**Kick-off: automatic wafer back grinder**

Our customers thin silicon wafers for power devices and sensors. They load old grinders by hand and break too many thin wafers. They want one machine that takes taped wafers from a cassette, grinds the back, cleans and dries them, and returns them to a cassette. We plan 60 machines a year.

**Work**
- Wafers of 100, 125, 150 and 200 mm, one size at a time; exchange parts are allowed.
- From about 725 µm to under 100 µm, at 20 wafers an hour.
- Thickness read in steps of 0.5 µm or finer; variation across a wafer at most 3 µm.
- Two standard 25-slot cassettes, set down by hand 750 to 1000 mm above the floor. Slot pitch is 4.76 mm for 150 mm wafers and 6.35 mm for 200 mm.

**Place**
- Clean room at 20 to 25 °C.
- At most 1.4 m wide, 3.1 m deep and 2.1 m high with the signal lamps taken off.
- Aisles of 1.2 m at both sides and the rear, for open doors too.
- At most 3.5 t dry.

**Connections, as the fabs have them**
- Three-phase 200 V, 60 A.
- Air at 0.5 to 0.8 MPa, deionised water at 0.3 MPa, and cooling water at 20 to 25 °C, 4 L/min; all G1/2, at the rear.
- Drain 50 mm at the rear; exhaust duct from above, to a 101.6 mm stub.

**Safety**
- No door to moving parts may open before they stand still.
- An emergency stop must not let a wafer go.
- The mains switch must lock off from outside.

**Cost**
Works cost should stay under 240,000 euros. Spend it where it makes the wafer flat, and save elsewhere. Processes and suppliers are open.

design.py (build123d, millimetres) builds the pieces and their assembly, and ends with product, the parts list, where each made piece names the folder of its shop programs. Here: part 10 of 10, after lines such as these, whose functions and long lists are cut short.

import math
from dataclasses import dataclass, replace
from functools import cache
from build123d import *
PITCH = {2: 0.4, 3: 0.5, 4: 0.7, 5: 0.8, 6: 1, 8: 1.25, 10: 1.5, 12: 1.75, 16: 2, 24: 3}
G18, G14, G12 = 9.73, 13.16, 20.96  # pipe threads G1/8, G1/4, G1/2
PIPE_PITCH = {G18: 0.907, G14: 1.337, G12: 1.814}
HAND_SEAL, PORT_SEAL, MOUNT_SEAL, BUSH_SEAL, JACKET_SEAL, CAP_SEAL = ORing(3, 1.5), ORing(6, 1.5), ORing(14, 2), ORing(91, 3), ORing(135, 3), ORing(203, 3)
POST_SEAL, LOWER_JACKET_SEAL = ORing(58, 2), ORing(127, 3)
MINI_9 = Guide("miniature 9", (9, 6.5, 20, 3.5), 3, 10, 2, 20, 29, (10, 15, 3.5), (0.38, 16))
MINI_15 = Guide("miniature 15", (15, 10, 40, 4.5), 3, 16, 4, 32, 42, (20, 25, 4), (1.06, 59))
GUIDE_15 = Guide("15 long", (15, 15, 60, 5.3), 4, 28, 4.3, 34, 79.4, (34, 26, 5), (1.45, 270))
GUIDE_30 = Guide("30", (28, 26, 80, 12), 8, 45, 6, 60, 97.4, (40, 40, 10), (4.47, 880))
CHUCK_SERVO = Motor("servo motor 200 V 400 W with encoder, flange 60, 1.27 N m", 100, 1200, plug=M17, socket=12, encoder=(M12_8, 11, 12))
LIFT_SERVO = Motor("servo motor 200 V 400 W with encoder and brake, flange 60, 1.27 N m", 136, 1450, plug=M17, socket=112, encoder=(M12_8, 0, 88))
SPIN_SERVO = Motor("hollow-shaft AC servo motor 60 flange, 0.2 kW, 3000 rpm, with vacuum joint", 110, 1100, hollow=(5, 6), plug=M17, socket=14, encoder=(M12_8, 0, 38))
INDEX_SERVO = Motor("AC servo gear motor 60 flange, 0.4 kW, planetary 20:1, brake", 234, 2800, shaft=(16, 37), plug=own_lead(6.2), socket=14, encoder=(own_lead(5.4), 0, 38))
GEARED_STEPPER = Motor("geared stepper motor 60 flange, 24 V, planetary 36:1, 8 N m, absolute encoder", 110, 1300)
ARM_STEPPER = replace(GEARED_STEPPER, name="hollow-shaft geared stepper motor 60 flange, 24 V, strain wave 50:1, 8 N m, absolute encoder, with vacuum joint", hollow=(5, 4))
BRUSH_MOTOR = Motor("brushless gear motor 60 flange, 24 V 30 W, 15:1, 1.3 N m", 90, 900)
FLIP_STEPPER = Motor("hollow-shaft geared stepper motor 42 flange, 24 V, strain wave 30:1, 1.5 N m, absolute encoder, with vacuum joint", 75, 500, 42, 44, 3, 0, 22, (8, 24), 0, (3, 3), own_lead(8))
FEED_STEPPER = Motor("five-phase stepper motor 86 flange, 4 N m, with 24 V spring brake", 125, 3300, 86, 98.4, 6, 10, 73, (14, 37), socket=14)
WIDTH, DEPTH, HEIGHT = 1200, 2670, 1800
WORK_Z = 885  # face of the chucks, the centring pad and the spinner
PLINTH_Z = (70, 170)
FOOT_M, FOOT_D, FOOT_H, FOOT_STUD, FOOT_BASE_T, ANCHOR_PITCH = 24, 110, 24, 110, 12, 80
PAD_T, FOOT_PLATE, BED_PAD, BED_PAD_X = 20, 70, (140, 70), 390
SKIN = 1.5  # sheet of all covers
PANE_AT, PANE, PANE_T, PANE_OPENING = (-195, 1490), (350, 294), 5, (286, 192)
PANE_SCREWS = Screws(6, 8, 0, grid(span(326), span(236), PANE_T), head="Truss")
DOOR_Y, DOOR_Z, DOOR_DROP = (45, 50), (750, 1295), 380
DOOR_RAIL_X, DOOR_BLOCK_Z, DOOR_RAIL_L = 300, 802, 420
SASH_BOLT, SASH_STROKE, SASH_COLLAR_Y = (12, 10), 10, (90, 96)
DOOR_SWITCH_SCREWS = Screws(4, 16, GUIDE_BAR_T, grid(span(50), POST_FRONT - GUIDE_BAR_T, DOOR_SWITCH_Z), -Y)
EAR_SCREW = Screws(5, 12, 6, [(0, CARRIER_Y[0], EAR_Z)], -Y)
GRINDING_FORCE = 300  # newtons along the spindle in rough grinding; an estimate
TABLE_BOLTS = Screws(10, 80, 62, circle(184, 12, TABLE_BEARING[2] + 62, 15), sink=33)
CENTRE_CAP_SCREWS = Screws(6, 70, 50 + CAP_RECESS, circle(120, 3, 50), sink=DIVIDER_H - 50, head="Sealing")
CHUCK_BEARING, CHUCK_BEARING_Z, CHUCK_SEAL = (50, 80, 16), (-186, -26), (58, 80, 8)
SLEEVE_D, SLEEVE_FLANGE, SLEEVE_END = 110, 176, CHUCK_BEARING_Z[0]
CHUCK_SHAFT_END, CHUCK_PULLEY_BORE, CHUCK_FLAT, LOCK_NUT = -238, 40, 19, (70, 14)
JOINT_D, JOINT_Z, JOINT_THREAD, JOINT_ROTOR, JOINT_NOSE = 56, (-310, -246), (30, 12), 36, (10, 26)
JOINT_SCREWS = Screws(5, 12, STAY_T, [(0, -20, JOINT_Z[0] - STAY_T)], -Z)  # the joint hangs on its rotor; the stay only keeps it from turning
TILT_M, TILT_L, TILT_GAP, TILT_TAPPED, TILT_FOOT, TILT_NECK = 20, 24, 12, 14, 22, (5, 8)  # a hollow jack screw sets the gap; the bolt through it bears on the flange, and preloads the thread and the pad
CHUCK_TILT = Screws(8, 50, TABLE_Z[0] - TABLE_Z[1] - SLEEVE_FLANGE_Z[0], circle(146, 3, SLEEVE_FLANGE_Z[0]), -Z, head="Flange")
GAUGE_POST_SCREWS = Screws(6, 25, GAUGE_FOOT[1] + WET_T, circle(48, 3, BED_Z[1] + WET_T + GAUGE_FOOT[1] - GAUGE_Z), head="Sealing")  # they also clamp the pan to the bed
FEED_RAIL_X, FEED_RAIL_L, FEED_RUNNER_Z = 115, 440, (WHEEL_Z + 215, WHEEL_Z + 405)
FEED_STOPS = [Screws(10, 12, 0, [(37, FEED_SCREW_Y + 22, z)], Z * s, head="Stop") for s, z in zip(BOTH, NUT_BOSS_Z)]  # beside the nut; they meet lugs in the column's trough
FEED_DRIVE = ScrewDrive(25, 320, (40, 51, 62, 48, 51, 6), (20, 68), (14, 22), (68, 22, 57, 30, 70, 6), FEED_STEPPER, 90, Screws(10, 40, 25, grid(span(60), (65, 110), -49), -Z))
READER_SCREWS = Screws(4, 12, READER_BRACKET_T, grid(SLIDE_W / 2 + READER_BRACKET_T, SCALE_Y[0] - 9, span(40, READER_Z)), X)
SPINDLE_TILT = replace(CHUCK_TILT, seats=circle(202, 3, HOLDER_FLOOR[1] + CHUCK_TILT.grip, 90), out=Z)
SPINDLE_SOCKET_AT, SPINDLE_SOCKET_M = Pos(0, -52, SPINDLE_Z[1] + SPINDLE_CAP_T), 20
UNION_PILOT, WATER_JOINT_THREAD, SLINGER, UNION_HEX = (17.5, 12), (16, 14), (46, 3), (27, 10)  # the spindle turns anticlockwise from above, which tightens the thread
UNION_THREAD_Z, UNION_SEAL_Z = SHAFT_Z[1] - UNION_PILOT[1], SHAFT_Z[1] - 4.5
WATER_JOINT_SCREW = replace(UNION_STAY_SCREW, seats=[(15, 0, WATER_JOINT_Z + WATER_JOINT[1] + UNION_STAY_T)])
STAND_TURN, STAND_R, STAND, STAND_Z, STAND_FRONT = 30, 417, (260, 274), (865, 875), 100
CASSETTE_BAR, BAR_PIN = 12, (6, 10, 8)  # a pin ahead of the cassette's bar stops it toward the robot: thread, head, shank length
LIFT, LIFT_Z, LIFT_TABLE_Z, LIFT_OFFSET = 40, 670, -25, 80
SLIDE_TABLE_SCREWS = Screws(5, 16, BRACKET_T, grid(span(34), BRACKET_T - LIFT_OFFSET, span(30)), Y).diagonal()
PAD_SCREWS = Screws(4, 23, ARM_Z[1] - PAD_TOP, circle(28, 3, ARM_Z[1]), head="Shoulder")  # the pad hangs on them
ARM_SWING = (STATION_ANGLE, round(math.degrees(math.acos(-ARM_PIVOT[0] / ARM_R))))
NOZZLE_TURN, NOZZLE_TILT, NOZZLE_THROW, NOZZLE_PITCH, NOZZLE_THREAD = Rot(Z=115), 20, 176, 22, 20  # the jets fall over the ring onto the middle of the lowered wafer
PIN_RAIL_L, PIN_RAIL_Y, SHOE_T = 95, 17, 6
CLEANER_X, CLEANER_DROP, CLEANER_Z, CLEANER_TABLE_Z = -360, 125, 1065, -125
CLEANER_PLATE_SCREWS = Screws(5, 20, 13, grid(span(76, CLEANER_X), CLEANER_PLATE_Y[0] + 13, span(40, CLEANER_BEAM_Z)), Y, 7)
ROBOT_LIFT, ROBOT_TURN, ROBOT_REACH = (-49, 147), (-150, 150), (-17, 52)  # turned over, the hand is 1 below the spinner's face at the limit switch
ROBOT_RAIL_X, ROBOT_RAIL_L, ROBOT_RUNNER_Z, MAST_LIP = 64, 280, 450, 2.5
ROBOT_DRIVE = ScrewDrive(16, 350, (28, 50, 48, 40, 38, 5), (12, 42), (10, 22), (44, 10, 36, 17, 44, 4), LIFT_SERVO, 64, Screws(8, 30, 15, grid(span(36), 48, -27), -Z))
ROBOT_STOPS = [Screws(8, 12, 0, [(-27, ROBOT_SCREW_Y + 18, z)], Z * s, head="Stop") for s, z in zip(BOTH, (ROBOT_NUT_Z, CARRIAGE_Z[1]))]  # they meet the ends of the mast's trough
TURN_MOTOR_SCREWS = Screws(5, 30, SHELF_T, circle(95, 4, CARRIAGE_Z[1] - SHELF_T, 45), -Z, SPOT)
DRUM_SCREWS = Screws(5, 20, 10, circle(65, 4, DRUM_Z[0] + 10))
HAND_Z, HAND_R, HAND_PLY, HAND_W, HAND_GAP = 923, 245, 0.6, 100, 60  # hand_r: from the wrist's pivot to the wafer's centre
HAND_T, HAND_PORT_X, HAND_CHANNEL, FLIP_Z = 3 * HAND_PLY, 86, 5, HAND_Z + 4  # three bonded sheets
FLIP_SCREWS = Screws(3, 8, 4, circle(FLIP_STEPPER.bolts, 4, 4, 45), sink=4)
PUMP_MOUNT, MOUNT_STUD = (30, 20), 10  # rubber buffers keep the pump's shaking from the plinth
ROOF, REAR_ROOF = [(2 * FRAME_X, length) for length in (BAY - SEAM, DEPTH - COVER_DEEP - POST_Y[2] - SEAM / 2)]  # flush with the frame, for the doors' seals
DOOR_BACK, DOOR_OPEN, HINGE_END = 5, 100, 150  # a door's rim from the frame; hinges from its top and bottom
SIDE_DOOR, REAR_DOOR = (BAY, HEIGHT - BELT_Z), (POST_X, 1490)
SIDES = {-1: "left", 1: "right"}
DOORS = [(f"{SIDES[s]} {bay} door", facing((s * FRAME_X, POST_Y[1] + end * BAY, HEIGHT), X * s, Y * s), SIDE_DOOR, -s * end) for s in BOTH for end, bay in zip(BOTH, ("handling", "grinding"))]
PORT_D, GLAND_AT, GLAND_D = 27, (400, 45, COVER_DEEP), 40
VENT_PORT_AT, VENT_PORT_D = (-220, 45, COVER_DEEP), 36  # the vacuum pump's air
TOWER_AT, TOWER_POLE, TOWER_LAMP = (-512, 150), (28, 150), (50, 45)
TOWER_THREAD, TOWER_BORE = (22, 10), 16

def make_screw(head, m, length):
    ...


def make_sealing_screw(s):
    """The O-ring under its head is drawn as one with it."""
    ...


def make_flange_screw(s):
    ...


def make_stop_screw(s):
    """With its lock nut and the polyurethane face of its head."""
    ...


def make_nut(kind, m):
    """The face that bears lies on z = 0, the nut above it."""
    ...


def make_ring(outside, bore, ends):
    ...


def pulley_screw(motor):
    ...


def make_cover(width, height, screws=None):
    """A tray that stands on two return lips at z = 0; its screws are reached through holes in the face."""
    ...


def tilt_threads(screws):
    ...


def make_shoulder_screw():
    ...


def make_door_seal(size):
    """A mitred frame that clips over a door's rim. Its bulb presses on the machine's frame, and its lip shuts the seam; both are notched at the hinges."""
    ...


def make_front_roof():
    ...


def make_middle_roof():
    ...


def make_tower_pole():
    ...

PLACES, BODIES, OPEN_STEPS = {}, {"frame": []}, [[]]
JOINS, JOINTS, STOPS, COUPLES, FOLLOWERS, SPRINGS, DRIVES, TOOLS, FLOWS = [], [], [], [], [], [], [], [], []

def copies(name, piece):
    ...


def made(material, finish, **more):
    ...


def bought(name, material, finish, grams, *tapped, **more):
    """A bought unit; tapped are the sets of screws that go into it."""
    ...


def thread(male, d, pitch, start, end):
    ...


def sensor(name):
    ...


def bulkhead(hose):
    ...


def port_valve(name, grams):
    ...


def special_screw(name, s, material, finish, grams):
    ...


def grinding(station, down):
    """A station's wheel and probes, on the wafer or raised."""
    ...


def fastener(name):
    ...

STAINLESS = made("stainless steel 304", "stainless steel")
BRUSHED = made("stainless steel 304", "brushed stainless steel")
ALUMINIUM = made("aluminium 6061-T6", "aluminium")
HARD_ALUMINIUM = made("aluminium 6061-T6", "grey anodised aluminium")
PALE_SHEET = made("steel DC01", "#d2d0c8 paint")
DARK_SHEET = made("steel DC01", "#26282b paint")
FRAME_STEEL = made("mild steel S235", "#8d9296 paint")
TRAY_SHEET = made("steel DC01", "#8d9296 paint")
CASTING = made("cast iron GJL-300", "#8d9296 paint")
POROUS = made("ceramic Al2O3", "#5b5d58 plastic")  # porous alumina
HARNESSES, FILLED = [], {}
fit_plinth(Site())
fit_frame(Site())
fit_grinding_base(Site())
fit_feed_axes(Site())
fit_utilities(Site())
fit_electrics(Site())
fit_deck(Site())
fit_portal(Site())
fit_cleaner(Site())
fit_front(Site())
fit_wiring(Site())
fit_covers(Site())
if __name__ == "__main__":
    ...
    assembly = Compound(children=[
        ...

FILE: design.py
        *copies("Side door seal", make_door_seal(SIDE_DOOR)),  # Side door seal
        *copies("Rear door seal", make_door_seal(REAR_DOOR)),  # Rear door seal
        *copies("Front roof", make_front_roof()),  # Front roof
        *copies("Middle roof", make_middle_roof()),  # Middle roof
        *copies("Rear roof", make_cover(*REAR_ROOF)),  # Rear roof
        *copies("Tower pole", make_tower_pole()),  # Tower pole
        *copies("Green lamp", make_ring(TOWER_LAMP[0], 20, (0, TOWER_LAMP[1]))),  # Green lamp
        *copies("Amber lamp", make_ring(TOWER_LAMP[0], 20, (0, TOWER_LAMP[1]))),  # Amber lamp
        *copies("Red lamp", make_ring(TOWER_LAMP[0], 20, (0, TOWER_LAMP[1]))),  # Red lamp
        *copies("Button screw M3x8", make_screw("Button", 3, 8)),  # Button screw M3x8
        *copies("Button screw M4x8", make_screw("Button", 4, 8)),  # Button screw M4x8
        *copies("Button screw M4x12", make_screw("Button", 4, 12)),  # Button screw M4x12
        *copies("Button screw M5x10", make_screw("Button", 5, 10)),  # Button screw M5x10
        *copies("Cap screw M3x6", make_screw("Cap", 3, 6)),  # Cap screw M3x6
        *copies("Cap screw M3x8", make_screw("Cap", 3, 8)),  # Cap screw M3x8
        *copies("Cap screw M3x12", make_screw("Cap", 3, 12)),  # Cap screw M3x12
        *copies("Cap screw M3x16", make_screw("Cap", 3, 16)),  # Cap screw M3x16
        *copies("Cap screw M4x8", make_screw("Cap", 4, 8)),  # Cap screw M4x8
        *copies("Cap screw M4x12", make_screw("Cap", 4, 12)),  # Cap screw M4x12
        *copies("Cap screw M4x16", make_screw("Cap", 4, 16)),  # Cap screw M4x16
        *copies("Cap screw M4x20", make_screw("Cap", 4, 20)),  # Cap screw M4x20
        *copies("Cap screw M4x45", make_screw("Cap", 4, 45)),  # Cap screw M4x45
        *copies("Cap screw M5x12", make_screw("Cap", 5, 12)),  # Cap screw M5x12
        *copies("Cap screw M5x16", make_screw("Cap", 5, 16)),  # Cap screw M5x16
        *copies("Cap screw M5x20", make_screw("Cap", 5, 20)),  # Cap screw M5x20
        *copies("Cap screw M5x30", make_screw("Cap", 5, 30)),  # Cap screw M5x30
        *copies("Cap screw M6x10", make_screw("Cap", 6, 10)),  # Cap screw M6x10
        *copies("Cap screw M6x14", make_screw("Cap", 6, 14)),  # Cap screw M6x14
        *copies("Cap screw M6x20", make_screw("Cap", 6, 20)),  # Cap screw M6x20
        *copies("Cap screw M6x30", make_screw("Cap", 6, 30)),  # Cap screw M6x30
        *copies("Cap screw M6x60", make_screw("Cap", 6, 60)),  # Cap screw M6x60
        *copies("Cap screw M6x110", make_screw("Cap", 6, 110)),  # Cap screw M6x110
        *copies("Cap screw M8x16", make_screw("Cap", 8, 16)),  # Cap screw M8x16
        *copies("Cap screw M8x30", make_screw("Cap", 8, 30)),  # Cap screw M8x30
        *copies("Cap screw M8x70", make_screw("Cap", 8, 70)),  # Cap screw M8x70
        *copies("Cap screw M10x40", make_screw("Cap", 10, 40)),  # Cap screw M10x40
        *copies("Cap screw M10x80", make_screw("Cap", 10, 80)),  # Cap screw M10x80
        *copies("Cap screw M16x60", make_screw("Cap", 16, 60)),  # Cap screw M16x60
        *copies("Clinch nut M4", make_nut("Clinch", 4)),  # Clinch nut M4
        *copies("Clinch nut M5", make_nut("Clinch", 5)),  # Clinch nut M5
        *copies("Hex nut M4", make_nut("Hex", 4)),  # Hex nut M4
        *copies("Sealing screw M6x25", make_sealing_screw(GAUGE_POST_SCREWS)),  # Sealing screw M6x25
        *copies("Sealing screw M6x70", make_sealing_screw(CENTRE_CAP_SCREWS)),  # Sealing screw M6x70
        *copies("Flange screw M8x50", make_flange_screw(CHUCK_TILT)),  # Flange screw M8x50
        *copies("Stop screw M8x12", make_stop_screw(ROBOT_STOPS[0])),  # Stop screw M8x12
        *copies("Stop screw M10x12", make_stop_screw(FEED_STOPS[0])),  # Stop screw M10x12
        *copies("Shoulder screw M4x23", make_shoulder_screw()),  # Shoulder screw M4x23
        *copies("Truss screw M6x8", make_screw("Truss", 6, 8)),  # Truss screw M6x8
        *copies("Set screw M4x6", make_screw("Set", 4, 6)),  # Set screw M4x6
        *copies("Set screw M4x10", make_screw("Set", 4, 10)),  # Set screw M4x10
        *copies("Set screw M5x5", make_screw("Set", 5, 5)),  # Set screw M5x5
        *copies("Set screw M5x8", make_screw("Set", 5, 8)),  # Set screw M5x8
        *copies("Set screw M6x10", make_screw("Set", 6, 10)),  # Set screw M6x10
        *copies("Set screw M8x6", make_screw("Set", 8, 6)),  # Set screw M8x6
        *copies("Slot nut M5", make_nut("Slot", 5)),  # Slot nut M5
        *copies("Slot nut M6", make_nut("Slot", 6)),  # Slot nut M6
    ])

    pieces = {
        "Plinth rail": FRAME_STEEL,
        "Plinth tie": FRAME_STEEL,
        "Bed pad": FRAME_STEEL,
        "Foot plate": {**FRAME_STEEL, "threads": [thread(False, FOOT_M, PITCH[FOOT_M], (0, 0, 0), (0, 0, -PAD_T))]},
        "Bottom guard": TRAY_SHEET,
        "Levelling foot": bought("steel levelling foot M24 with lock nut, base 110, 2000 kg", "steel", "zinc steel", 1450, threads=[thread(True, FOOT_M, PITCH[FOOT_M], (0, 0, PLINTH_Z[0] - PAD_T), (0, 0, FOOT_STUD))]),
        "Left front post": FRAME_STEEL,
        "Right front post": FRAME_STEEL,
        "Left middle post": FRAME_STEEL,
        "Right middle post": FRAME_STEEL,
        "Left rear post": FRAME_STEEL,
        "Right rear post": FRAME_STEEL,
        "Stub post": FRAME_STEEL,
        "Left waist rail": FRAME_STEEL,
        "Right waist rail": FRAME_STEEL,
        "Left top rail": FRAME_STEEL,
        "Right top rail": FRAME_STEEL,
        "Front low tube": FRAME_STEEL,
        "Front waist tube": FRAME_STEEL,
        "Middle waist tube": FRAME_STEEL,
        "Front top tube": FRAME_STEEL,
        "Rear top tube": FRAME_STEEL,
        "Portal post": made("aluminium 6063-T6", "aluminium"),
        "Portal beam": made("aluminium 6063-T6", "aluminium"),
        "Gusset": bought("die-cast profile gusset 58 x 58 x 28", "aluminium", "aluminium", 70),
        "Left pillar": BRUSHED,
        "Right pillar": BRUSHED,
        "Sill": BRUSHED,
        "Header": made("steel DC01", "#383b3e paint"),
        "Console": DARK_SHEET,
        "Console pane": made("acrylic", "clear"),
        "Pane standoff": {"bought": f"STANDOFF M6x{SKIN + PANE_T}"},
        "Truss screw M6x8": special_screw("truss head socket screw {}", PANE_SCREWS, "steel", "blackened steel", 5),
        "Screen bezel": made("ABS", "#222325 plastic"),
        "Touch screen": bought("open-frame touch monitor 15 inch, 24 V 25 W", "steel and glass", "#6c7074 plastic", 3200),
        "Stop guard": ALUMINIUM,
        "Stop legend": bought("emergency-off legend disc 70, hole 22.3", "PVC", "#e2b713 plastic", 5),
        "Stop switch": bought("emergency-off switch 22 mm, head 40, latching, 2 NC", "PA6", "#e2b713 plastic", 42, threads=[thread(True, 22, 1.5, (0, 0, 0), (0, 0, -14))]),
        "Stop button": bought("emergency-off switch 22 mm, head 40, latching, 2 NC", "PA6", "#e01a1a plastic", 14),
        "Key switch": bought("key switch 22 mm, 2 positions, 1 NO", "PA6", "black plastic", 36, threads=[thread(True, 22, 1.5, (0, 0, 0), (0, 0, -14))]),
        "Key barrel": bought("key switch 22 mm, 2 positions, 1 NO", "zinc", "chrome", 20),
        "Switch nut": bought("panel nut M22 x 1.5", "PA6", "black plastic", 3, threads=[thread(False, 22, 1.5, (0, 0, -SKIN), (0, 0, -SKIN - 4))]),
        "Power lamp": bought("indicator lamp 16 mm, LED 24 V 0.5 W, green", "brass", "chrome", 22, threads=[thread(True, 16, 1, (0, 0, 0), (0, 0, -26))]),
        "Lamp lens": bought("indicator lamp 16 mm, LED 24 V 0.5 W, green", "PC", "#4fc42c plastic", 1),
        "Lamp nut": bought("panel nut M16 x 1", "brass", "chrome", 3, threads=[thread(False, 16, 1, (0, 0, -SKIN), (0, 0, -SKIN - 4))]),
        "Wand holder": made("acetal (POM)", "white plastic"),
        "Vacuum wand": bought("vacuum wand for wafers, with push valve", "PEEK", "black plastic", 35),
        "Wand button": bought("vacuum wand for wafers, with push valve", "PTFE", "white plastic", 3),
        "Wand elbow": bought("bulkhead push-in elbow M12 x 1, tube 6", "PBT and brass", "black plastic", 14, threads=[thread(True, 12, 1, (0, 0, 0), (0, 0, -14))]),
        "Elbow nut": bought("panel nut M12 x 1", "brass", "chrome", 3, threads=[thread(False, 12, 1, (0, 0, -SKIN), (0, 0, -SKIN - 4))]),
        "Coiled tube": bought("coiled conductive PU hose 6 x 4", "rubber PU", "black rubber", 30),
        "Front cover": PALE_SHEET,
        "Screw cap": bought("square snap-in hole plug 18", "PA6", "#8f8f88 plastic", 1),
        "Service panel": made("steel DC01", "#c4c2bb paint"),
        "Guide bar": ALUMINIUM,
        "Door rail": MINI_15.rail_entry(DOOR_RAIL_L),
        "Door runner": MINI_15.runner_entry(DOOR_RAIL_L),
        "Sash switch": bought("safety switch with door sensor and guard lock 1000 N, bolt shot by spring, drawn by solenoid actuator 24 V 2.6 W, 2 NC", "zinc", "black paint", 240, DOOR_SWITCH_SCREWS),
        "Sash bolt": bought("safety switch with door sensor and guard lock 1000 N, bolt shot by spring, drawn by solenoid actuator 24 V 2.6 W, 2 NC", "stainless steel 304", "stainless steel", 45),
        "Balancer tube": bought("spiral sash balancer with friction brake, 20 N, stroke 400", "aluminium", "aluminium", 220),
        "Balancer rod": bought("spiral sash balancer with friction brake, 20 N, stroke 400", "steel", "zinc steel", 90, EAR_SCREW),
        "Door carrier": ALUMINIUM,
        "Cassette door": made("acrylic", "clear"),
        "Door grip": made("acrylic", "clear"),
        "Door track": bought("self-adhesive glazing channel 9 x 9 x 1.5, 402 long", "PVC", "black plastic", 20),
        "Bed": CASTING,
        "Index motor plate": made("mild steel S235", "zinc steel"),
        "Index motor": INDEX_SERVO.case_entry(),
        "Index motor shaft": INDEX_SERVO.shaft_entry(),
        "Index motor pulley": bought("timing pulley 8M, 30 teeth, 20 mm belt, bore 16 keyed", "aluminium", "aluminium", 280, pulley_screw(INDEX_SERVO)),
        "Index belt": bought("timing belt 8M, 20 wide, 1440 long", "rubber CR", "black rubber", 130),
        "Index pulley": ALUMINIUM,
        "Index shaft": made("steel C45", "blackened steel"),
        "Sensor block": ALUMINIUM,
        "Index sensor": sensor("inductive sensor"),
        "Table bearing inner": bought("bolted crossed roller bearing 160 x 295 x 35, static 173 kN", "bearing steel", "ground steel", 4854, TABLE_BOLTS),
        "Table bearing outer": bought("bolted crossed roller bearing 160 x 295 x 35, static 173 kN", "bearing steel", "ground steel", 6546),
        "Turntable": made("cast iron GJL-300", "nickel"),
        "Centre cap": HARD_ALUMINIUM,
        "Cap seal": CAP_SEAL.entry(),
        "Divider": HARD_ALUMINIUM,
        "Chuck sleeve": made("cast iron GJL-300", "nickel", threads=tilt_threads(CHUCK_TILT)),
        "Tilt bush": made("stainless steel 303", "stainless steel", threads=[thread(True, TILT_M, 1, (0, 0, TILT_NECK[1]), (0, 0, TILT_L))]),
        "Chuck bearing inner": bought("spindle bearing 7010 C, sealed, 50 x 80 x 16", "bearing steel", "ground steel", 117),
        "Chuck bearing outer": bought("spindle bearing 7010 C, sealed, 50 x 80 x 16", "bearing steel", "ground steel", 143),
        "Chuck shaft": made("stainless steel 420", "stainless steel", threads=[thread(True, CHUCK_BEARING[0], 1.5, (0, 0, SLEEVE_END), (0, 0, SLEEVE_END - 16))]),
        "Chuck seal": bought("radial shaft seal 58 x 80 x 8", "rubber FKM", "black rubber", 24),
        "Port seal": PORT_SEAL.entry(),
        "Chuck lock nut": bought("self-locking shaft nut M50 x 1.5", "steel", "blackened steel", 195, threads=[thread(False, CHUCK_BEARING[0], 1.5, (0, 0, 0), (0, 0, -LOCK_NUT[1]))]),
        "Chuck motor plate": ALUMINIUM,
        "Chuck motor": CHUCK_SERVO.case_entry(),
        "Chuck motor shaft": CHUCK_SERVO.shaft_entry(),
        "Chuck motor pulley": bought("timing pulley 5M, 18 teeth, 15 mm belt, bore 14 keyed", "aluminium", "aluminium", 32, pulley_screw(CHUCK_SERVO)),
        "Chuck pulley": ALUMINIUM,
        "Chuck belt": bought("timing belt 5M, 15 wide, 500 long", "rubber CR", "black rubber", 24),
        "Chuck joint": bought("two-way rotary joint for vacuum and water, push-in 6", "stainless steel 304", "stainless steel", 520, JOINT_SCREWS),
        "Chuck joint rotor": bought("two-way rotary joint for vacuum and water, push-in 6", "stainless steel 304", "stainless steel", 300, threads=[thread(True, JOINT_THREAD[0], 1.5, (0, 0, CHUCK_SHAFT_END), (0, 0, CHUCK_SHAFT_END + JOINT_THREAD[1]))]),
        "Joint stay": STAINLESS,
        "Chuck base": STAINLESS,
        "Chuck frame": made("ceramic Al2O3", "#e8e4d8 plastic"),
        "Porous disc": POROUS,
        "Porous ring": POROUS,
        "Wafer": bought("silicon wafer 150 x 0.675", "crystal silicon", "chrome", 27, prop=True),
        "Pan": STAINLESS,
        "Pan end": STAINLESS,
        "Pan front": STAINLESS,
        "Pan upstand": STAINLESS,
        "Drain tail": STAINLESS,
        "Drain elbow": bought("rubber drain elbow 50", "rubber EPDM", "black rubber", 110),
        "Drain pipe": STAINLESS,
        "Pipe bracket": STAINLESS,
        "Hose clip": bought("worm-drive hose clip 50 to 70, band 12, DIN 3017", "stainless steel 304", "stainless steel", 28),
        "Mist tail": made("PVC", "#33363c plastic"),
        "Mist pipe": STAINLESS,
        "Gauge post": STAINLESS,
        "Post seal": POST_SEAL.entry(),
        "Gauge saddle": STAINLESS,
        "Gauge head": bought("contact height gauge with air lift actuator, 1.8 mm, 0.1 micron", "stainless steel 304", "stainless steel", 450),
        "Gauge probe": bought("contact height gauge with air lift actuator, 1.8 mm, 0.1 micron", "stainless steel 304", "stainless steel", 40),
        "Rough wafer probe": bought("contact height gauge with air lift actuator, 1.8 mm, 0.1 micron", "stainless steel 304", "stainless steel", 48),
        "Fine wafer probe": bought("contact height gauge with air lift actuator, 1.8 mm, 0.1 micron", "stainless steel 304", "stainless steel", 48),
        "Hood top": STAINLESS,
        "Hood wall": STAINLESS,
        "Lid seal": made("rubber EPDM", "black rubber"),
        "Hood lid": STAINLESS,
        "Hood front": STAINLESS,
        "Hood wiper": bought("clip-on edge seal with wiper lip, for sheet 1 to 2, 0.75 m", "rubber EPDM", "black rubber", 45),
        "Hood collar": STAINLESS,
        "Exhaust pipe": STAINLESS,
        "Column": CASTING,
        "Feed limit switch": sensor("inductive sensor"),
        "Feed rail": GUIDE_30.rail_entry(FEED_RAIL_L),
        "Feed runner": GUIDE_30.runner_entry(FEED_RAIL_L),
        "Feed slide": CASTING,
        "Nut bracket": made("steel C45", "blackened steel"),
        "Feed housing": CASTING,
        "Feed support": FEED_DRIVE.entry("support", 800),
        "Feed support sleeve": FEED_DRIVE.entry("sleeve", 190),
        "Feed screw": FEED_DRIVE.entry("screw", 1350),
        "Feed nut": FEED_DRIVE.entry("nut", 368),
        "Feed coupling": FEED_DRIVE.entry("coupling", 94),
        "Feed motor": FEED_STEPPER.case_entry(),
        "Feed motor shaft": FEED_STEPPER.shaft_entry(),
        "Linear scale": bought("sealed linear encoder, travel 120, 0.1 micron, 5 V", "aluminium", "aluminium", 200),
        "Scale reader": bought("sealed linear encoder, travel 120, 0.1 micron, 5 V", "aluminium", "black paint", 60, READER_SCREWS),
        "Reader bracket": ALUMINIUM,
        "Spindle holder": CASTING,
        "Wheel guard": HARD_ALUMINIUM,
        "Spindle housing": made("stainless steel 304", "stainless steel", threads=tilt_threads(SPINDLE_TILT)),
        "Rear air bearing": made("bronze CuSn12", "bronze"),
        "Front air bearing": made("bronze CuSn12", "bronze"),
        "Bush seal": BUSH_SEAL.entry(),
        "Spindle shaft": made("stainless steel 420", "ground steel"),
        "Thrust spacer": made("stainless steel 420", "ground steel"),
        "Thrust plate": made("bronze CuSn12", "bronze"),
        "Nose cover": STAINLESS,
        "Cooling jacket": STAINLESS,
        "Jacket seal": JACKET_SEAL.entry(),
        "Lower jacket seal": LOWER_JACKET_SEAL.entry(),
        "Spindle stator": bought("built-in high-frequency spindle motor 4.2 kW, 200 V, 7000 rpm, 120 x 100", "steel and copper", "copper", 5200),
        "Spindle rotor": bought("built-in high-frequency spindle motor 4.2 kW, 200 V, 7000 rpm, 120 x 100", "steel", "steel", 1500),
        "Spindle cap": ALUMINIUM,
        "Water joint": bought("rotary joint for water on its own bearings, piloted rotor, push-in 8, 10000 rpm", "stainless steel 304", "stainless steel", 600, WATER_JOINT_SCREW),

        "Water joint rotor": bought("rotary joint for water on its own bearings, piloted rotor, push-in 8, 10000 rpm", "stainless steel 304", "stainless steel", 240, threads=[thread(True, WATER_JOINT_THREAD[0], 1.5, (0, 0, UNION_THREAD_Z), (0, 0, UNION_THREAD_Z - WATER_JOINT_THREAD[1]))]),
        "Union stay": STAINLESS,
        "Wheel mount": STAINLESS,
        "Mount seal": MOUNT_SEAL.entry(),
        "Rough wheel": bought("diamond cup wheel 200, grit 325, vitrified", "aluminium", "aluminium", 620),
        "Rough wheel rim": bought("diamond cup wheel 200, grit 325, vitrified", "ceramic", "#4a4f4a plastic", 28),
        "Fine wheel": bought("diamond cup wheel 200, grit 2000, resin bond", "aluminium", "aluminium", 620),
        "Fine wheel rim": bought("diamond cup wheel 200, grit 2000, resin bond", "phenolic", "#7a5a3a plastic", 22),
        "Deck": made("aluminium tooling plate", "aluminium"),
        "Leg": ALUMINIUM,
        "Left stand": ALUMINIUM,
        "Right stand": ALUMINIUM,
        "Locator": ALUMINIUM,
        "Bar pin": bought("locating pin, tapered head 10 x 6 with hexagon socket, thread M6 x 8", "stainless steel 304", "stainless steel", 5, threads=[thread(True, BAR_PIN[0], PITCH[BAR_PIN[0]], (0, 0, 0), (0, 0, -BAR_PIN[2]))]),
        "Cassette sensor": sensor("capacitive sensor"),
        "Cassette": bought("wafer cassette 150 mm, 25 slots", "PP ESD", "#242428 plastic", 420, prop=True),
        "Hanger": ALUMINIUM,
        "Lift slide": bought("guided air cylinder, slide table 20 x 40, with spring-applied lock and two end switches 24 V", "aluminium", "aluminium", 620),
        "Lift slide table": bought("guided air cylinder, slide table 20 x 40, with spring-applied lock and two end switches 24 V", "steel", "steel", 250, SLIDE_TABLE_SCREWS),
        "Lift bracket": ALUMINIUM,
        "Geared stepper": GEARED_STEPPER.case_entry(),
        "Geared stepper shaft": GEARED_STEPPER.shaft_entry(),
        "Arm motor": ARM_STEPPER.case_entry(),
        "Arm motor shaft": ARM_STEPPER.shaft_entry(),
        "Arm guide": ALUMINIUM,
        "Arm bush": bought("wrapped PTFE-lined bush 25 x 28 x 25", "bronze", "bronze", 24),
        "Arm wiper": bought("rod wiper 25 x 33 x 5", "rubber FKM", "black rubber", 3),
        "Arm sensor": sensor("inductive sensor"),
        "Arm post": made("stainless steel 304", "chrome"),
        "Swing arm": ALUMINIUM,
        "Arm pad": ALUMINIUM,
        "Pad spring": STAINLESS,
        "Suction plate": POROUS,
        "Pad elbow": bought("long push-in elbow M5, tube 4", "PBT and brass", "white plastic", 6, threads=[thread(True, 5, PITCH[5], (0, 0, 0), (0, 0, -5))]),
        "Spinner bowl": made("PVC", "#33363c plastic"),
        "Sealing screw M6x25": special_screw("socket cap screw {} with an O-ring under its head", GAUGE_POST_SCREWS, "stainless steel 304", "stainless steel", 8),
        "Sealing screw M6x70": special_screw("socket cap screw {} with an O-ring under its head", CENTRE_CAP_SCREWS, "stainless steel 304", "stainless steel", 18),
        "Flange screw M8x50": special_screw("hex flange bolt {}, class 8.8, zinc plated, DIN 6921", CHUCK_TILT, "steel", "zinc steel", 28.6),
        "Stop screw M8x12": special_screw("stop bolt {}, head 16 with polyurethane face, with lock nut", ROBOT_STOPS[0], "steel", "zinc steel", 24),
        "Stop screw M10x12": special_screw("stop bolt {}, head 22 with polyurethane face, with lock nut", FEED_STOPS[0], "steel", "zinc steel", 42),
        "Shoulder screw M4x23": bought("shoulder screw 5 x 16, M4", "stainless steel 304", "stainless steel", 5, threads=[thread(True, 4, PITCH[4], (0, 0, -PAD_SCREWS.grip), (0, 0, -PAD_SCREWS.length))]),
        "Bowl ring": made("PP", "#33363c plastic"),
        "Nozzle post": made("PVC", "#33363c plastic"),
        "Spinner nozzle": bought("flat-jet nozzle 40 degrees, G1/8, swivel elbow for tube 6", "stainless steel 304", "stainless steel", 18, threads=[thread(True, G18, 0.907, (0, 0, 0), (0, 0, -NOZZLE_THREAD))]),
        "Spinner motor": SPIN_SERVO.case_entry(),
        "Spinner motor shaft": SPIN_SERVO.shaft_entry(),
        "Spinner quill": ALUMINIUM,
        "Spinner stem": made("stainless steel 303", "stainless steel"),
        "Spinner bearing inner": bought("sealed stainless ball bearing 6804, 20 x 32 x 7", "stainless steel 440C", "ground steel", 8),
        "Spinner bearing outer": bought("sealed stainless ball bearing 6804, 20 x 32 x 7", "stainless steel 440C", "ground steel", 10),
        "Spinner table": ALUMINIUM,
        "Cam hub": ALUMINIUM,
        "Centring cam": HARD_ALUMINIUM,
        "Centring plate": ALUMINIUM,
        "Centring pad": made("acetal (POM)", "white plastic"),
        "Pin rail": MINI_9.rail_entry(PIN_RAIL_L),
        "Pin runner": MINI_9.runner_entry(PIN_RAIL_L),
        "Pin shoe": ALUMINIUM,
        "Centring pin": made("PEEK", "#b9ab92 plastic"),
        "Traverse cylinder": bought("guided rodless air cylinder 20 x 360, with two end switches 24 V", "aluminium", "aluminium", 2100),
        "Traverse carriage": bought("guided rodless air cylinder 20 x 360, with two end switches 24 V", "aluminium", "aluminium", 300, CLEANER_PLATE_SCREWS),
        "Cleaner plate": ALUMINIUM,
        "Cleaner slide": bought("guided air cylinder, slide table 20 x 125, with spring-applied lock and two end switches 24 V", "aluminium", "aluminium", 950),
        "Cleaner slide table": bought("guided air cylinder, slide table 20 x 125, with spring-applied lock and two end switches 24 V", "steel", "steel", 250, SLIDE_TABLE_SCREWS),
        "Cleaner bracket": ALUMINIUM,
        "Cleaner motor": BRUSH_MOTOR.case_entry(),
        "Cleaner motor shaft": BRUSH_MOTOR.shaft_entry(),
        "Scrub head": STAINLESS,
        "Scrub hub": HARD_ALUMINIUM,
        "Scrub spring": STAINLESS,
        "Scrub brush": bought("nylon disc brush 70", "PA6", "white plastic", 20),
        "Oilstone": bought("ring oilstone 100 x 76 x 8", "ceramic Al2O3", "#d9d2c0 plastic", 70),
        "Robot mast": ALUMINIUM,
        "Robot limit switch": sensor("all-metal inductive sensor, range 3,"),
        "Robot rail": GUIDE_15.rail_entry(ROBOT_RAIL_L),
        "Robot runner": GUIDE_15.runner_entry(ROBOT_RAIL_L),
        "Robot carriage": made("aluminium A356", "aluminium"),
        "Robot lift housing": ALUMINIUM,
        "Robot lift support": ROBOT_DRIVE.entry("support", 180),
        "Robot lift support sleeve": ROBOT_DRIVE.entry("sleeve", 42),
        "Robot lift screw": ROBOT_DRIVE.entry("screw", 560),
        "Robot lift nut": ROBOT_DRIVE.entry("nut", 220),
        "Robot lift coupling": ROBOT_DRIVE.entry("coupling", 94),
        "Robot lift motor": LIFT_SERVO.case_entry(),
        "Robot lift motor shaft": LIFT_SERVO.shaft_entry(),
        "Turn motor": bought("direct-drive torque motor 110 x 85, 3 N m, hole 20", "aluminium and steel", "black paint", 2400, TURN_MOTOR_SCREWS),
        "Turn motor rotor": bought("direct-drive torque motor 110 x 85, 3 N m, hole 20", "steel", "steel", 1600, DRUM_SCREWS),
        "Robot drum": ALUMINIUM,
        "Drum cap": ALUMINIUM,
        "Shoulder bearing inner": bought("thin four-point ball bearing 40 x 52 x 7", "bearing steel", "ground steel", 18),
        "Shoulder bearing outer": bought("thin four-point ball bearing 40 x 52 x 7", "bearing steel", "ground steel", 18),
        "Shoulder pulley": ALUMINIUM,
        "Shoulder hub": made("stainless steel 303", "stainless steel"),
        "Upper arm": ALUMINIUM,
        "Upper arm lid": ALUMINIUM,
        "Upper arm belt": bought("timing belt 5M, 10 wide, 455 long", "rubber CR", "black rubber", 15),
        "Link bearing inner": bought("ball bearing 6702, 15 x 21 x 4", "bearing steel", "ground steel", 1.8),
        "Link bearing outer": bought("ball bearing 6702, 15 x 21 x 4", "bearing steel", "ground steel", 1.8),
        "Elbow pulley": ALUMINIUM,
        "Elbow post": made("stainless steel 303", "stainless steel"),
        "Forearm": ALUMINIUM,
        "Forearm lid": ALUMINIUM,
        "Forearm belt": bought("timing belt 5M, 12 wide, 405 long", "rubber CR", "black rubber", 16),
        "Idler bush": bought("needle-bearing idler roller 16 x 13 on an eccentric bush", "stainless steel 304", "stainless steel", 10),
        "Idler roller": bought("needle-bearing idler roller 16 x 13 on an eccentric bush", "bearing steel", "steel", 10),
        "Wrist pulley": ALUMINIUM,
        "Wrist post": made("stainless steel 303", "stainless steel"),
        "Wrist body": ALUMINIUM,
        "Wrist cover": STAINLESS,
        "Flip motor": FLIP_STEPPER.case_entry(FLIP_SCREWS),
        "Flip motor shaft": FLIP_STEPPER.shaft_entry(),
        "Hand clamp": ALUMINIUM,
        "Robot hand": made("stainless steel 304", "chrome"),
        "Hand core": STAINLESS,
        "Hand back": made("stainless steel 304", "chrome"),
        "Hand seal": HAND_SEAL.entry(),
        "Floor plate": FRAME_STEEL,
        "Vacuum pump": bought("water-ring vacuum pump 200 V 1.5 kW, 29 m3/h, -90 kPa", "cast iron", "#3d5a80 paint", 32000),
        "Pump mount": bought("rubber-metal buffer 30 x 20, 45 Shore A, stud and nut M8", "rubber NR and steel", "black rubber", 35,
                             threads=[thread(True, 8, PITCH[8], (0, 0, -PUMP_MOUNT[1]), (0, 0, -PUMP_MOUNT[1] - MOUNT_STUD)), thread(False, 8, PITCH[8], (0, 0, 0), (0, 0, -8))]),
        "Separator": bought("air and water separator, 6 litres", "PVC", "grey plastic", 1400),
        "Air receiver": bought("air receiver, 10 litres, 16 bar, push-in ports", "stainless steel 304", "stainless steel", 7500),
        "Valve panel": PALE_SHEET,
        "Air service unit": bought("filter 0.01 micron and regulator G1/2 with pressure switch, branch with check valve, and two-channel safety dump valve, 24 V", "aluminium", "aluminium", 2600),
        "Air valve block": bought("air valve manifold, 8 valves 24 V 1 W, IO-Link, push-in ports", "aluminium", "#c9c9c4 plastic", 1900),
        "Vacuum valve block": bought("vacuum manifold, 12 latching valves 24 V 1 W, with check valve and vacuum switches, IO-Link, push-in ports", "PP", "#c9c9c4 plastic", 1700),
        "Water valve block": bought("water manifold, 5 valves 24 V 5 W, with flow switches, IO-Link, push-in ports", "PP", "grey plastic", 1700),
        "Chassis": PALE_SHEET,
        "Chassis floor": PALE_SHEET,
        "Cable entry": bought("oblong grommet, hole 150 x 64, wall 2", "rubber EPDM", "black rubber", 11),
        "Supply grommet": bought("grommet, hole 50, wall 2", "rubber EPDM", "black rubber", 6),
        "Roof baffle": PALE_SHEET,
        "Main breaker": bought("earth-leakage main breaker 3-pole 240 V 60 A with through-door rotary switch handle, padlockable", "PA6", "black plastic", 950),
        "Isolator handle": bought("earth-leakage main breaker 3-pole 240 V 60 A with through-door rotary switch handle, padlockable", "PA6", "#e01a1a plastic", 45),
        "Spindle inverter": bought("spindle inverter 200 V 5.5 kW with brake resistor, safe stop and standstill output", "aluminium and plastics", "dark grey plastic", 3800),
        "Servo drive": bought("four-axis servo amplifier 200 V, 0.4 kW an axis, safe stop, standstill output, limit inputs and dynamic brake", "aluminium and plastics", "#d8d8d4 plastic", 2900),
        "Stepper drive": bought("four-axis stepper and brushless drive 24 V 150 W, safe torque off for each pair of axes", "aluminium and plastics", "black plastic", 1500),
        "Computer": bought("industrial computer with motion controller, 24 V 90 W", "aluminium and steel", "grey paint", 3600),
        "Gauge amplifier": bought("four-channel gauge amplifier 24 V 15 W", "aluminium and plastics", "grey paint", 1400),
        "Top-hat rail": bought("top-hat rail 35 x 7.5, 840 long", "steel", "zinc steel", 300),
        "Contactor": bought("safety contactor with mirror contact, three poles of 65 A, coil 24 V DC", "PA6", "dark grey plastic", 555),
        "Breaker row": bought("four 3-pole circuit breakers C20 on a comb busbar, and a 1.5 kW motor starter with a feed of its own", "PA6", "#d8d8d4 plastic", 1400),
        "Control breaker": bought("circuit breaker 2-pole C6 400 V", "PA6", "#d8d8d4 plastic", 140),
        "Earth terminals": bought("row of rail earth terminals, 16 and 4 mm2", "PA6", "#7fae3a plastic", 190),
        "Power supply": bought("rail power supply 24 V 20 A 480 W", "aluminium and plastics", "aluminium", 1039),
        "Safety relay": bought("configurable safety relay, 3 guard circuits, 4 standstill inputs, leak input, 10 outputs with delay, 67.5 wide, 24 V", "PA6", "#e2b713 plastic", 520),
        "Bus module": bought("bus coupler with 16 inputs, 8 outputs and IO-Link master, 24 V", "PA6", "dark grey plastic", 520),
        "Terminal row": bought("row of eight rail fuse terminals 24 V, 2 to 8 A, with return terminals", "PA6", "grey plastic", 260),
        "Board carrier": bought("rail carrier for a circuit board 72 x 220", "PA6", "#3f7d4e plastic", 130),
        "Interlock board": made("FR4", "green plastic"),
        "Wire duct": bought("slotted wiring duct 60 x 80 with lid, self-adhesive, 6.2 m", "PVC", "#8f949a plastic", 3400),
        "Floor tray": TRAY_SHEET,
        "Tray foot": FRAME_STEEL,
        "Cable ladder": TRAY_SHEET,
        "Chassis grommet": bought("split grommet, hole 16, wall 3", "rubber EPDM", "black rubber", 2),
        "Hood grommet": bought("split grommet, hole 16, wall 2", "rubber EPDM", "black rubber", 2),
        "Frame grommet": bought("grommet, hole 10, wall 5", "rubber EPDM", "black rubber", 0.7),
        "Hub plug": bought("split cable sealing plug for a pipe of 70, bore 24", "rubber EPDM", "black rubber", 100),
        "Tie mount": bought("cable tie mount 20 x 20, self-adhesive", "PA6", "white plastic", 1),
        "Spindle socket": bought("angled motor socket M23, 28 A 630 V, thread M20 x 1.5", "zinc", "chrome", 110, threads=[thread(True, SPINDLE_SOCKET_M, 1.5, (0, 0, 0), (0, 0, -10))]),
        "Spindle fitting": bought("push-in fitting G1/4, tube 8", "stainless steel 304", "stainless steel", 22, threads=[thread(True, G14, PIPE_PITCH[G14], (0, 0, 0), (0, 0, -8))]),
        "Bowl fitting": bought("push-in fitting G1/2, tube 16", "PP", "white plastic", 6, threads=[thread(True, G12, PIPE_PITCH[G12], (0, 0, 0), (0, 0, -8))]),
        "Partition": STAINLESS,
        "Lower cover": PALE_SHEET,
        "Rear cover": PALE_SHEET,
        "Rear skirt": PALE_SHEET,
        "Port panel": PALE_SHEET,
        "Port fitting": bulkhead(12),
        "Water port": bulkhead(16),
        "Water inlet valve": port_valve("solenoid valve for water, normally closed, 24 V 3 W, push-in 16", 520),
        "Return valve": port_valve("check valve for water, push-in 12", 330),
        "Drip tray": bought("deep-drawn drip tray 500 x 250 x 25", "stainless steel 304", "stainless steel", 1000),
        "Leak sensor": bought("optical leak sensor, self-adhesive, PNP 24 V", "PVC", "white plastic", 15),
        "Port nut": bought("panel nut M27 x 1.5", "stainless steel 304", "stainless steel", 10, threads=[thread(False, PORT_D, 1.5, (0, 0, -SKIN), (0, 0, -SKIN - 4))]),
        "Vent port": bought("bulkhead union M36 x 1.5, push-in 25", "PP", "grey plastic", 25, threads=[thread(True, VENT_PORT_D, 1.5, (0, 0, 0), (0, 0, -18))]),
        "Vent nut": bought("panel nut M36 x 1.5", "PA6", "black plastic", 3, threads=[thread(False, VENT_PORT_D, 1.5, (0, 0, -SKIN), (0, 0, -SKIN - 4))]),
        "Supply gland": bought("cable gland M40 x 1.5", "PA6", "black plastic", 35, threads=[thread(True, GLAND_D, 1.5, (0, 0, 0), (0, 0, -18))]),
        "Gland nut": bought("panel nut M40 x 1.5", "PA6", "black plastic", 3, threads=[thread(False, GLAND_D, 1.5, (0, 0, -SKIN), (0, 0, -SKIN - 4))]),
        "Left-hung side door": BRUSHED,
        "Right-hung side door": BRUSHED,
        "Side window": made("acrylic", "clear"),
        "Left-hung rear door": PALE_SHEET,
        "Right-hung rear door": PALE_SHEET,
        "Filter fan": bought("snap-in filter fan, cut-out 177, 105 m3/h, 24 V 7 W", "ABS", "#c9c9c4 plastic", 1100),
        "Frame leaf": bought("cranked torque hinge 44, 1.5 N m, stop at 100 degrees, weld-on leaf", "stainless steel 304", "stainless steel", 60),
        "Door leaf": bought("cranked torque hinge 44, 1.5 N m, stop at 100 degrees, weld-on leaf", "stainless steel 304", "stainless steel", 32),
        "Door switch": bought("slim safety switch with guard lock 500 N, locked by spring, freed by solenoid 24 V 2.6 W or key, 2 NC", "PA6", "black plastic", 120),
        "Lock tongue": bought("weld-on tongue for guard lock", "stainless steel 304", "stainless steel", 22),
        "Door pull": bought("snap-in flush pull 30 x 100", "ABS", "black plastic", 10),
        "Side door seal": bought("clip-on edge seal with bulb and lip, for sheet 1 to 2, 4.1 m", "rubber EPDM", "black rubber", 260),
        "Rear door seal": bought("clip-on edge seal with bulb and lip, for sheet 1 to 2, 4.2 m", "rubber EPDM", "black rubber", 260),
        "Front roof": PALE_SHEET,
        "Middle roof": PALE_SHEET,
        "Rear roof": PALE_SHEET,
        "Tower pole": bought("signal tower 50, three lamps on a pole, LED 24 V 3 W", "aluminium", "aluminium", 260, threads=[thread(True, TOWER_THREAD[0], 1.5, (0, 0, 0), (0, 0, -TOWER_THREAD[1]))]),
        "Green lamp": bought("signal tower 50, three lamps on a pole, LED 24 V 3 W", "PC", "#2f9e44 plastic", 50),
        "Amber lamp": bought("signal tower 50, three lamps on a pole, LED 24 V 3 W", "PC", "#f0a012 plastic", 50),
        "Red lamp": bought("signal tower 50, three lamps on a pole, LED 24 V 3 W", "PC", "#d42020 plastic", 50),
    }
    # Supplies. Three-phase 200 V, 19 kVA, comes by a cable 4 x 16 through the gland to the main breaker of 60 A, which is switched and padlocked from outside.
    #   Two contactors in series, then 20 A for each of:
    #     rough and fine inverter -> spindle stator, 4.2 kW, 17 A, 4 x 4 screened
    #     servo drive 1 -> three chuck motors, index motor; servo drive 2 -> robot lift with its two limit switches, robot turn, spinner; 2.8 A, 4 x 0.5 screened; encoder and brake have a screened cable of three pairs
    #   Ahead of the contactors, so that no stop lets a wafer go: the starter of the vacuum pump, 1.5 kW, 6.5 A, 4 x 1.5. And 6 A to the supply of 24 V 20 A; from its fuse terminals:
    #     8 A each: stepper drive 1 -> two feed motors and brakes, cleaner, centring cam; stepper drive 2 -> two swing arms, reach, flip; 1.4 A, 8 x 0.25 screened
    # 6.3 A: computer -> two scales
    #     2 A each: touch screen; gauge amplifier -> four heads; safety relay -> contactors, dump valve, five guard locks, two water inlet valves, leak sensor; interlock board -> nine sensors, air switch, lamp, tower, two fans
    #     4 A: bus module -> three valve blocks with their flow, vacuum and cylinder switches, pump starter
    #   The safety relay has three circuits of two channels; the key resets it:
    #     sash -> safe stop of the handling zone (robot, arms, centring cam, spinner, cleaner) and the dump valve; grinding goes on; its bolt is drawn only after that stop, when servo drive 2 reports robot and spinner at standstill
    #     door locks -> the same, and safe stop of the grinding zone (spindles, feeds, chucks, turntable); the side doors unlock only when both inverters and both servo drives report standstill
    #     stop button -> all that, and after the 3 s in which the spindles brake, both contactors and both water inlet valves; the leak sensor does the same, but shuts the valves at once
    #   Air, 0.5 to 0.8 MPa -> service unit -> check valve -> receiver -> spindle bearings; and -> dump valve -> air block -> five slides, four gauge lifts, drying nozzle, wafer release
    #   Grinding water, 0.3 MPa -> inlet valve -> water block -> wheels, rinsing nozzle, chuck flush, pump seal; cooling water -> inlet valve -> flow switches -> both stators -> check valve
    #   Vacuum: chucks, arm pads, spinner, hand and wand -> vacuum block -> pump -> separator, which takes the spinner's drain under water -> waste port and vent port
    #   Exhaust: hood -> pipe through the roof; spinner's bowl -> mist pipe through the port panel
    product = {
        "name": "Automatic wafer back grinder",
        "yearly": 60,
        "pieces": {name: fastener(name) if name not in pieces else pieces[name] if "bought" in pieces[name] else {"folder": name.lower().replace(" ", "_").replace("-", "_"), **pieces[name]} for name in PLACES},
        "bodies": BODIES, "joins": JOINS, "joints": JOINTS, "stops": STOPS, "couples": COUPLES, "followers": FOLLOWERS, "springs": SPRINGS, "drives": DRIVES, "tools": TOOLS,
        "order": OPEN_STEPS[0], "harnesses": HARNESSES,
        "carries": [{"on": [f"{side.title()} stand-1"], "newtons": 30} for side in SIDES.values()],  # a full cassette of 200 mm wafers
        "show": [
            {"move": {"sash bolt": SASH_STROKE}, "seconds": 0.1},
            {"move": {"cassette door": -DOOR_DROP}, "seconds": 0.35},
            {"move": {"cassette door": 0}, "seconds": 0.35},
            {"move": {"sash bolt": 0}, "seconds": 0.1},
            {"move": {"robot reach": ROBOT_REACH[0]}, "seconds": 0.15},
            {"move": {"robot turn": STAND_TURN}, "seconds": 0.2},
            {"move": {"robot reach": 26}, "seconds": 0.3},
            {"move": {"robot reach": ROBOT_REACH[0], "robot lift": 2}, "seconds": 0.3},
            {"move": {"robot turn": 128, "robot lift": -25}, "seconds": 0.4},
            {"move": {"robot reach": 47.7}, "seconds": 0.3},
            {"move": {"robot reach": ROBOT_REACH[0], "centring cam": 50}, "seconds": 0.3},
            {"move": {"load arm": ARM_SWING[0], "centring cam": 0}, "seconds": 0.2},
            {"move": {"load arm lift": -LIFT}, "seconds": 0.15},
            {"move": {"load arm lift": 0}, "seconds": 0.15},
            {"move": {"load arm": ARM_SWING[1], "robot lift": 60}, "seconds": 0.4},
            {"move": {"load arm": 0, "hand flip": 180}, "seconds": 0.3},
            {"move": {"turntable": 120, "robot turn": -128}, "seconds": 0.4},
            {"move": {**grinding("rough", True), "rough spindle": 720, "unload arm": -ARM_SWING[1]}, "seconds": 0.4},
            {"move": {"rough spindle": 2160, "chuck 1": 360, "unload arm": -ARM_SWING[0]}, "seconds": 0.5, "steady": True},
            {"move": {**grinding("rough", False), "spinner lift": -LIFT}, "seconds": 0.2},
            {"move": {"turntable": -120, "spinner": 720, "unload arm": 0}, "seconds": 0.4},
            {"move": {**grinding("fine", True), "fine spindle": 720, "cleaner traverse": -CLEANER_X, "spinner lift": 0, "robot reach": 47.7}, "seconds": 0.4},
            {"move": {"fine spindle": 2160, "chuck 1": 720, "cleaner lift": -CLEANER_DROP, "cleaner": 360, "robot lift": WORK_Z + 0.2 + HAND_Z - 2 * FLIP_Z}, "seconds": 0.5, "steady": True},
            {"move": {"right handling door": DOOR_OPEN, "right grinding door": DOOR_OPEN}, "seconds": 0.5},
        ],
        "spec": {
            "size": [WIDTH, DEPTH, None],  # 1800 high without the signal tower
            "grams": 3100000,
            "wafer": 200, "rpm": 7000, "volts": 200, "watts": 5800, "bar": 8, "mbar": 110, "range_c": [20, 25], "flows": FLOWS,
            "meets": ["deionised water", "silicon slurry"],
            "wetted": [f"{name}-1" for name in ("Pan", "Hood top", "Hood wall", "Turntable", "Chuck base", "Chuck frame", "Porous disc", "Wheel mount", "Spinner bowl", "Drain pipe")],
            "loads": [{"on": "Chuck frame-2", "newtons": GRINDING_FORCE, "way": [0, 0, -1]}, {"on": "Wheel mount-1", "newtons": GRINDING_FORCE, "way": [0, 0, 1]},
                      {"in": "Spindle housing-1", "bar": 8}],
            "mates": [*[[f"Chuck frame-{n}", "wafer chuck 200"] for n in (1, 2, 3)], ["Cassette-1", "wafer slots 150"], ["Wafer-1", "wafer 150"], ["Port fitting-1", "G1/2"]],
        },
    }
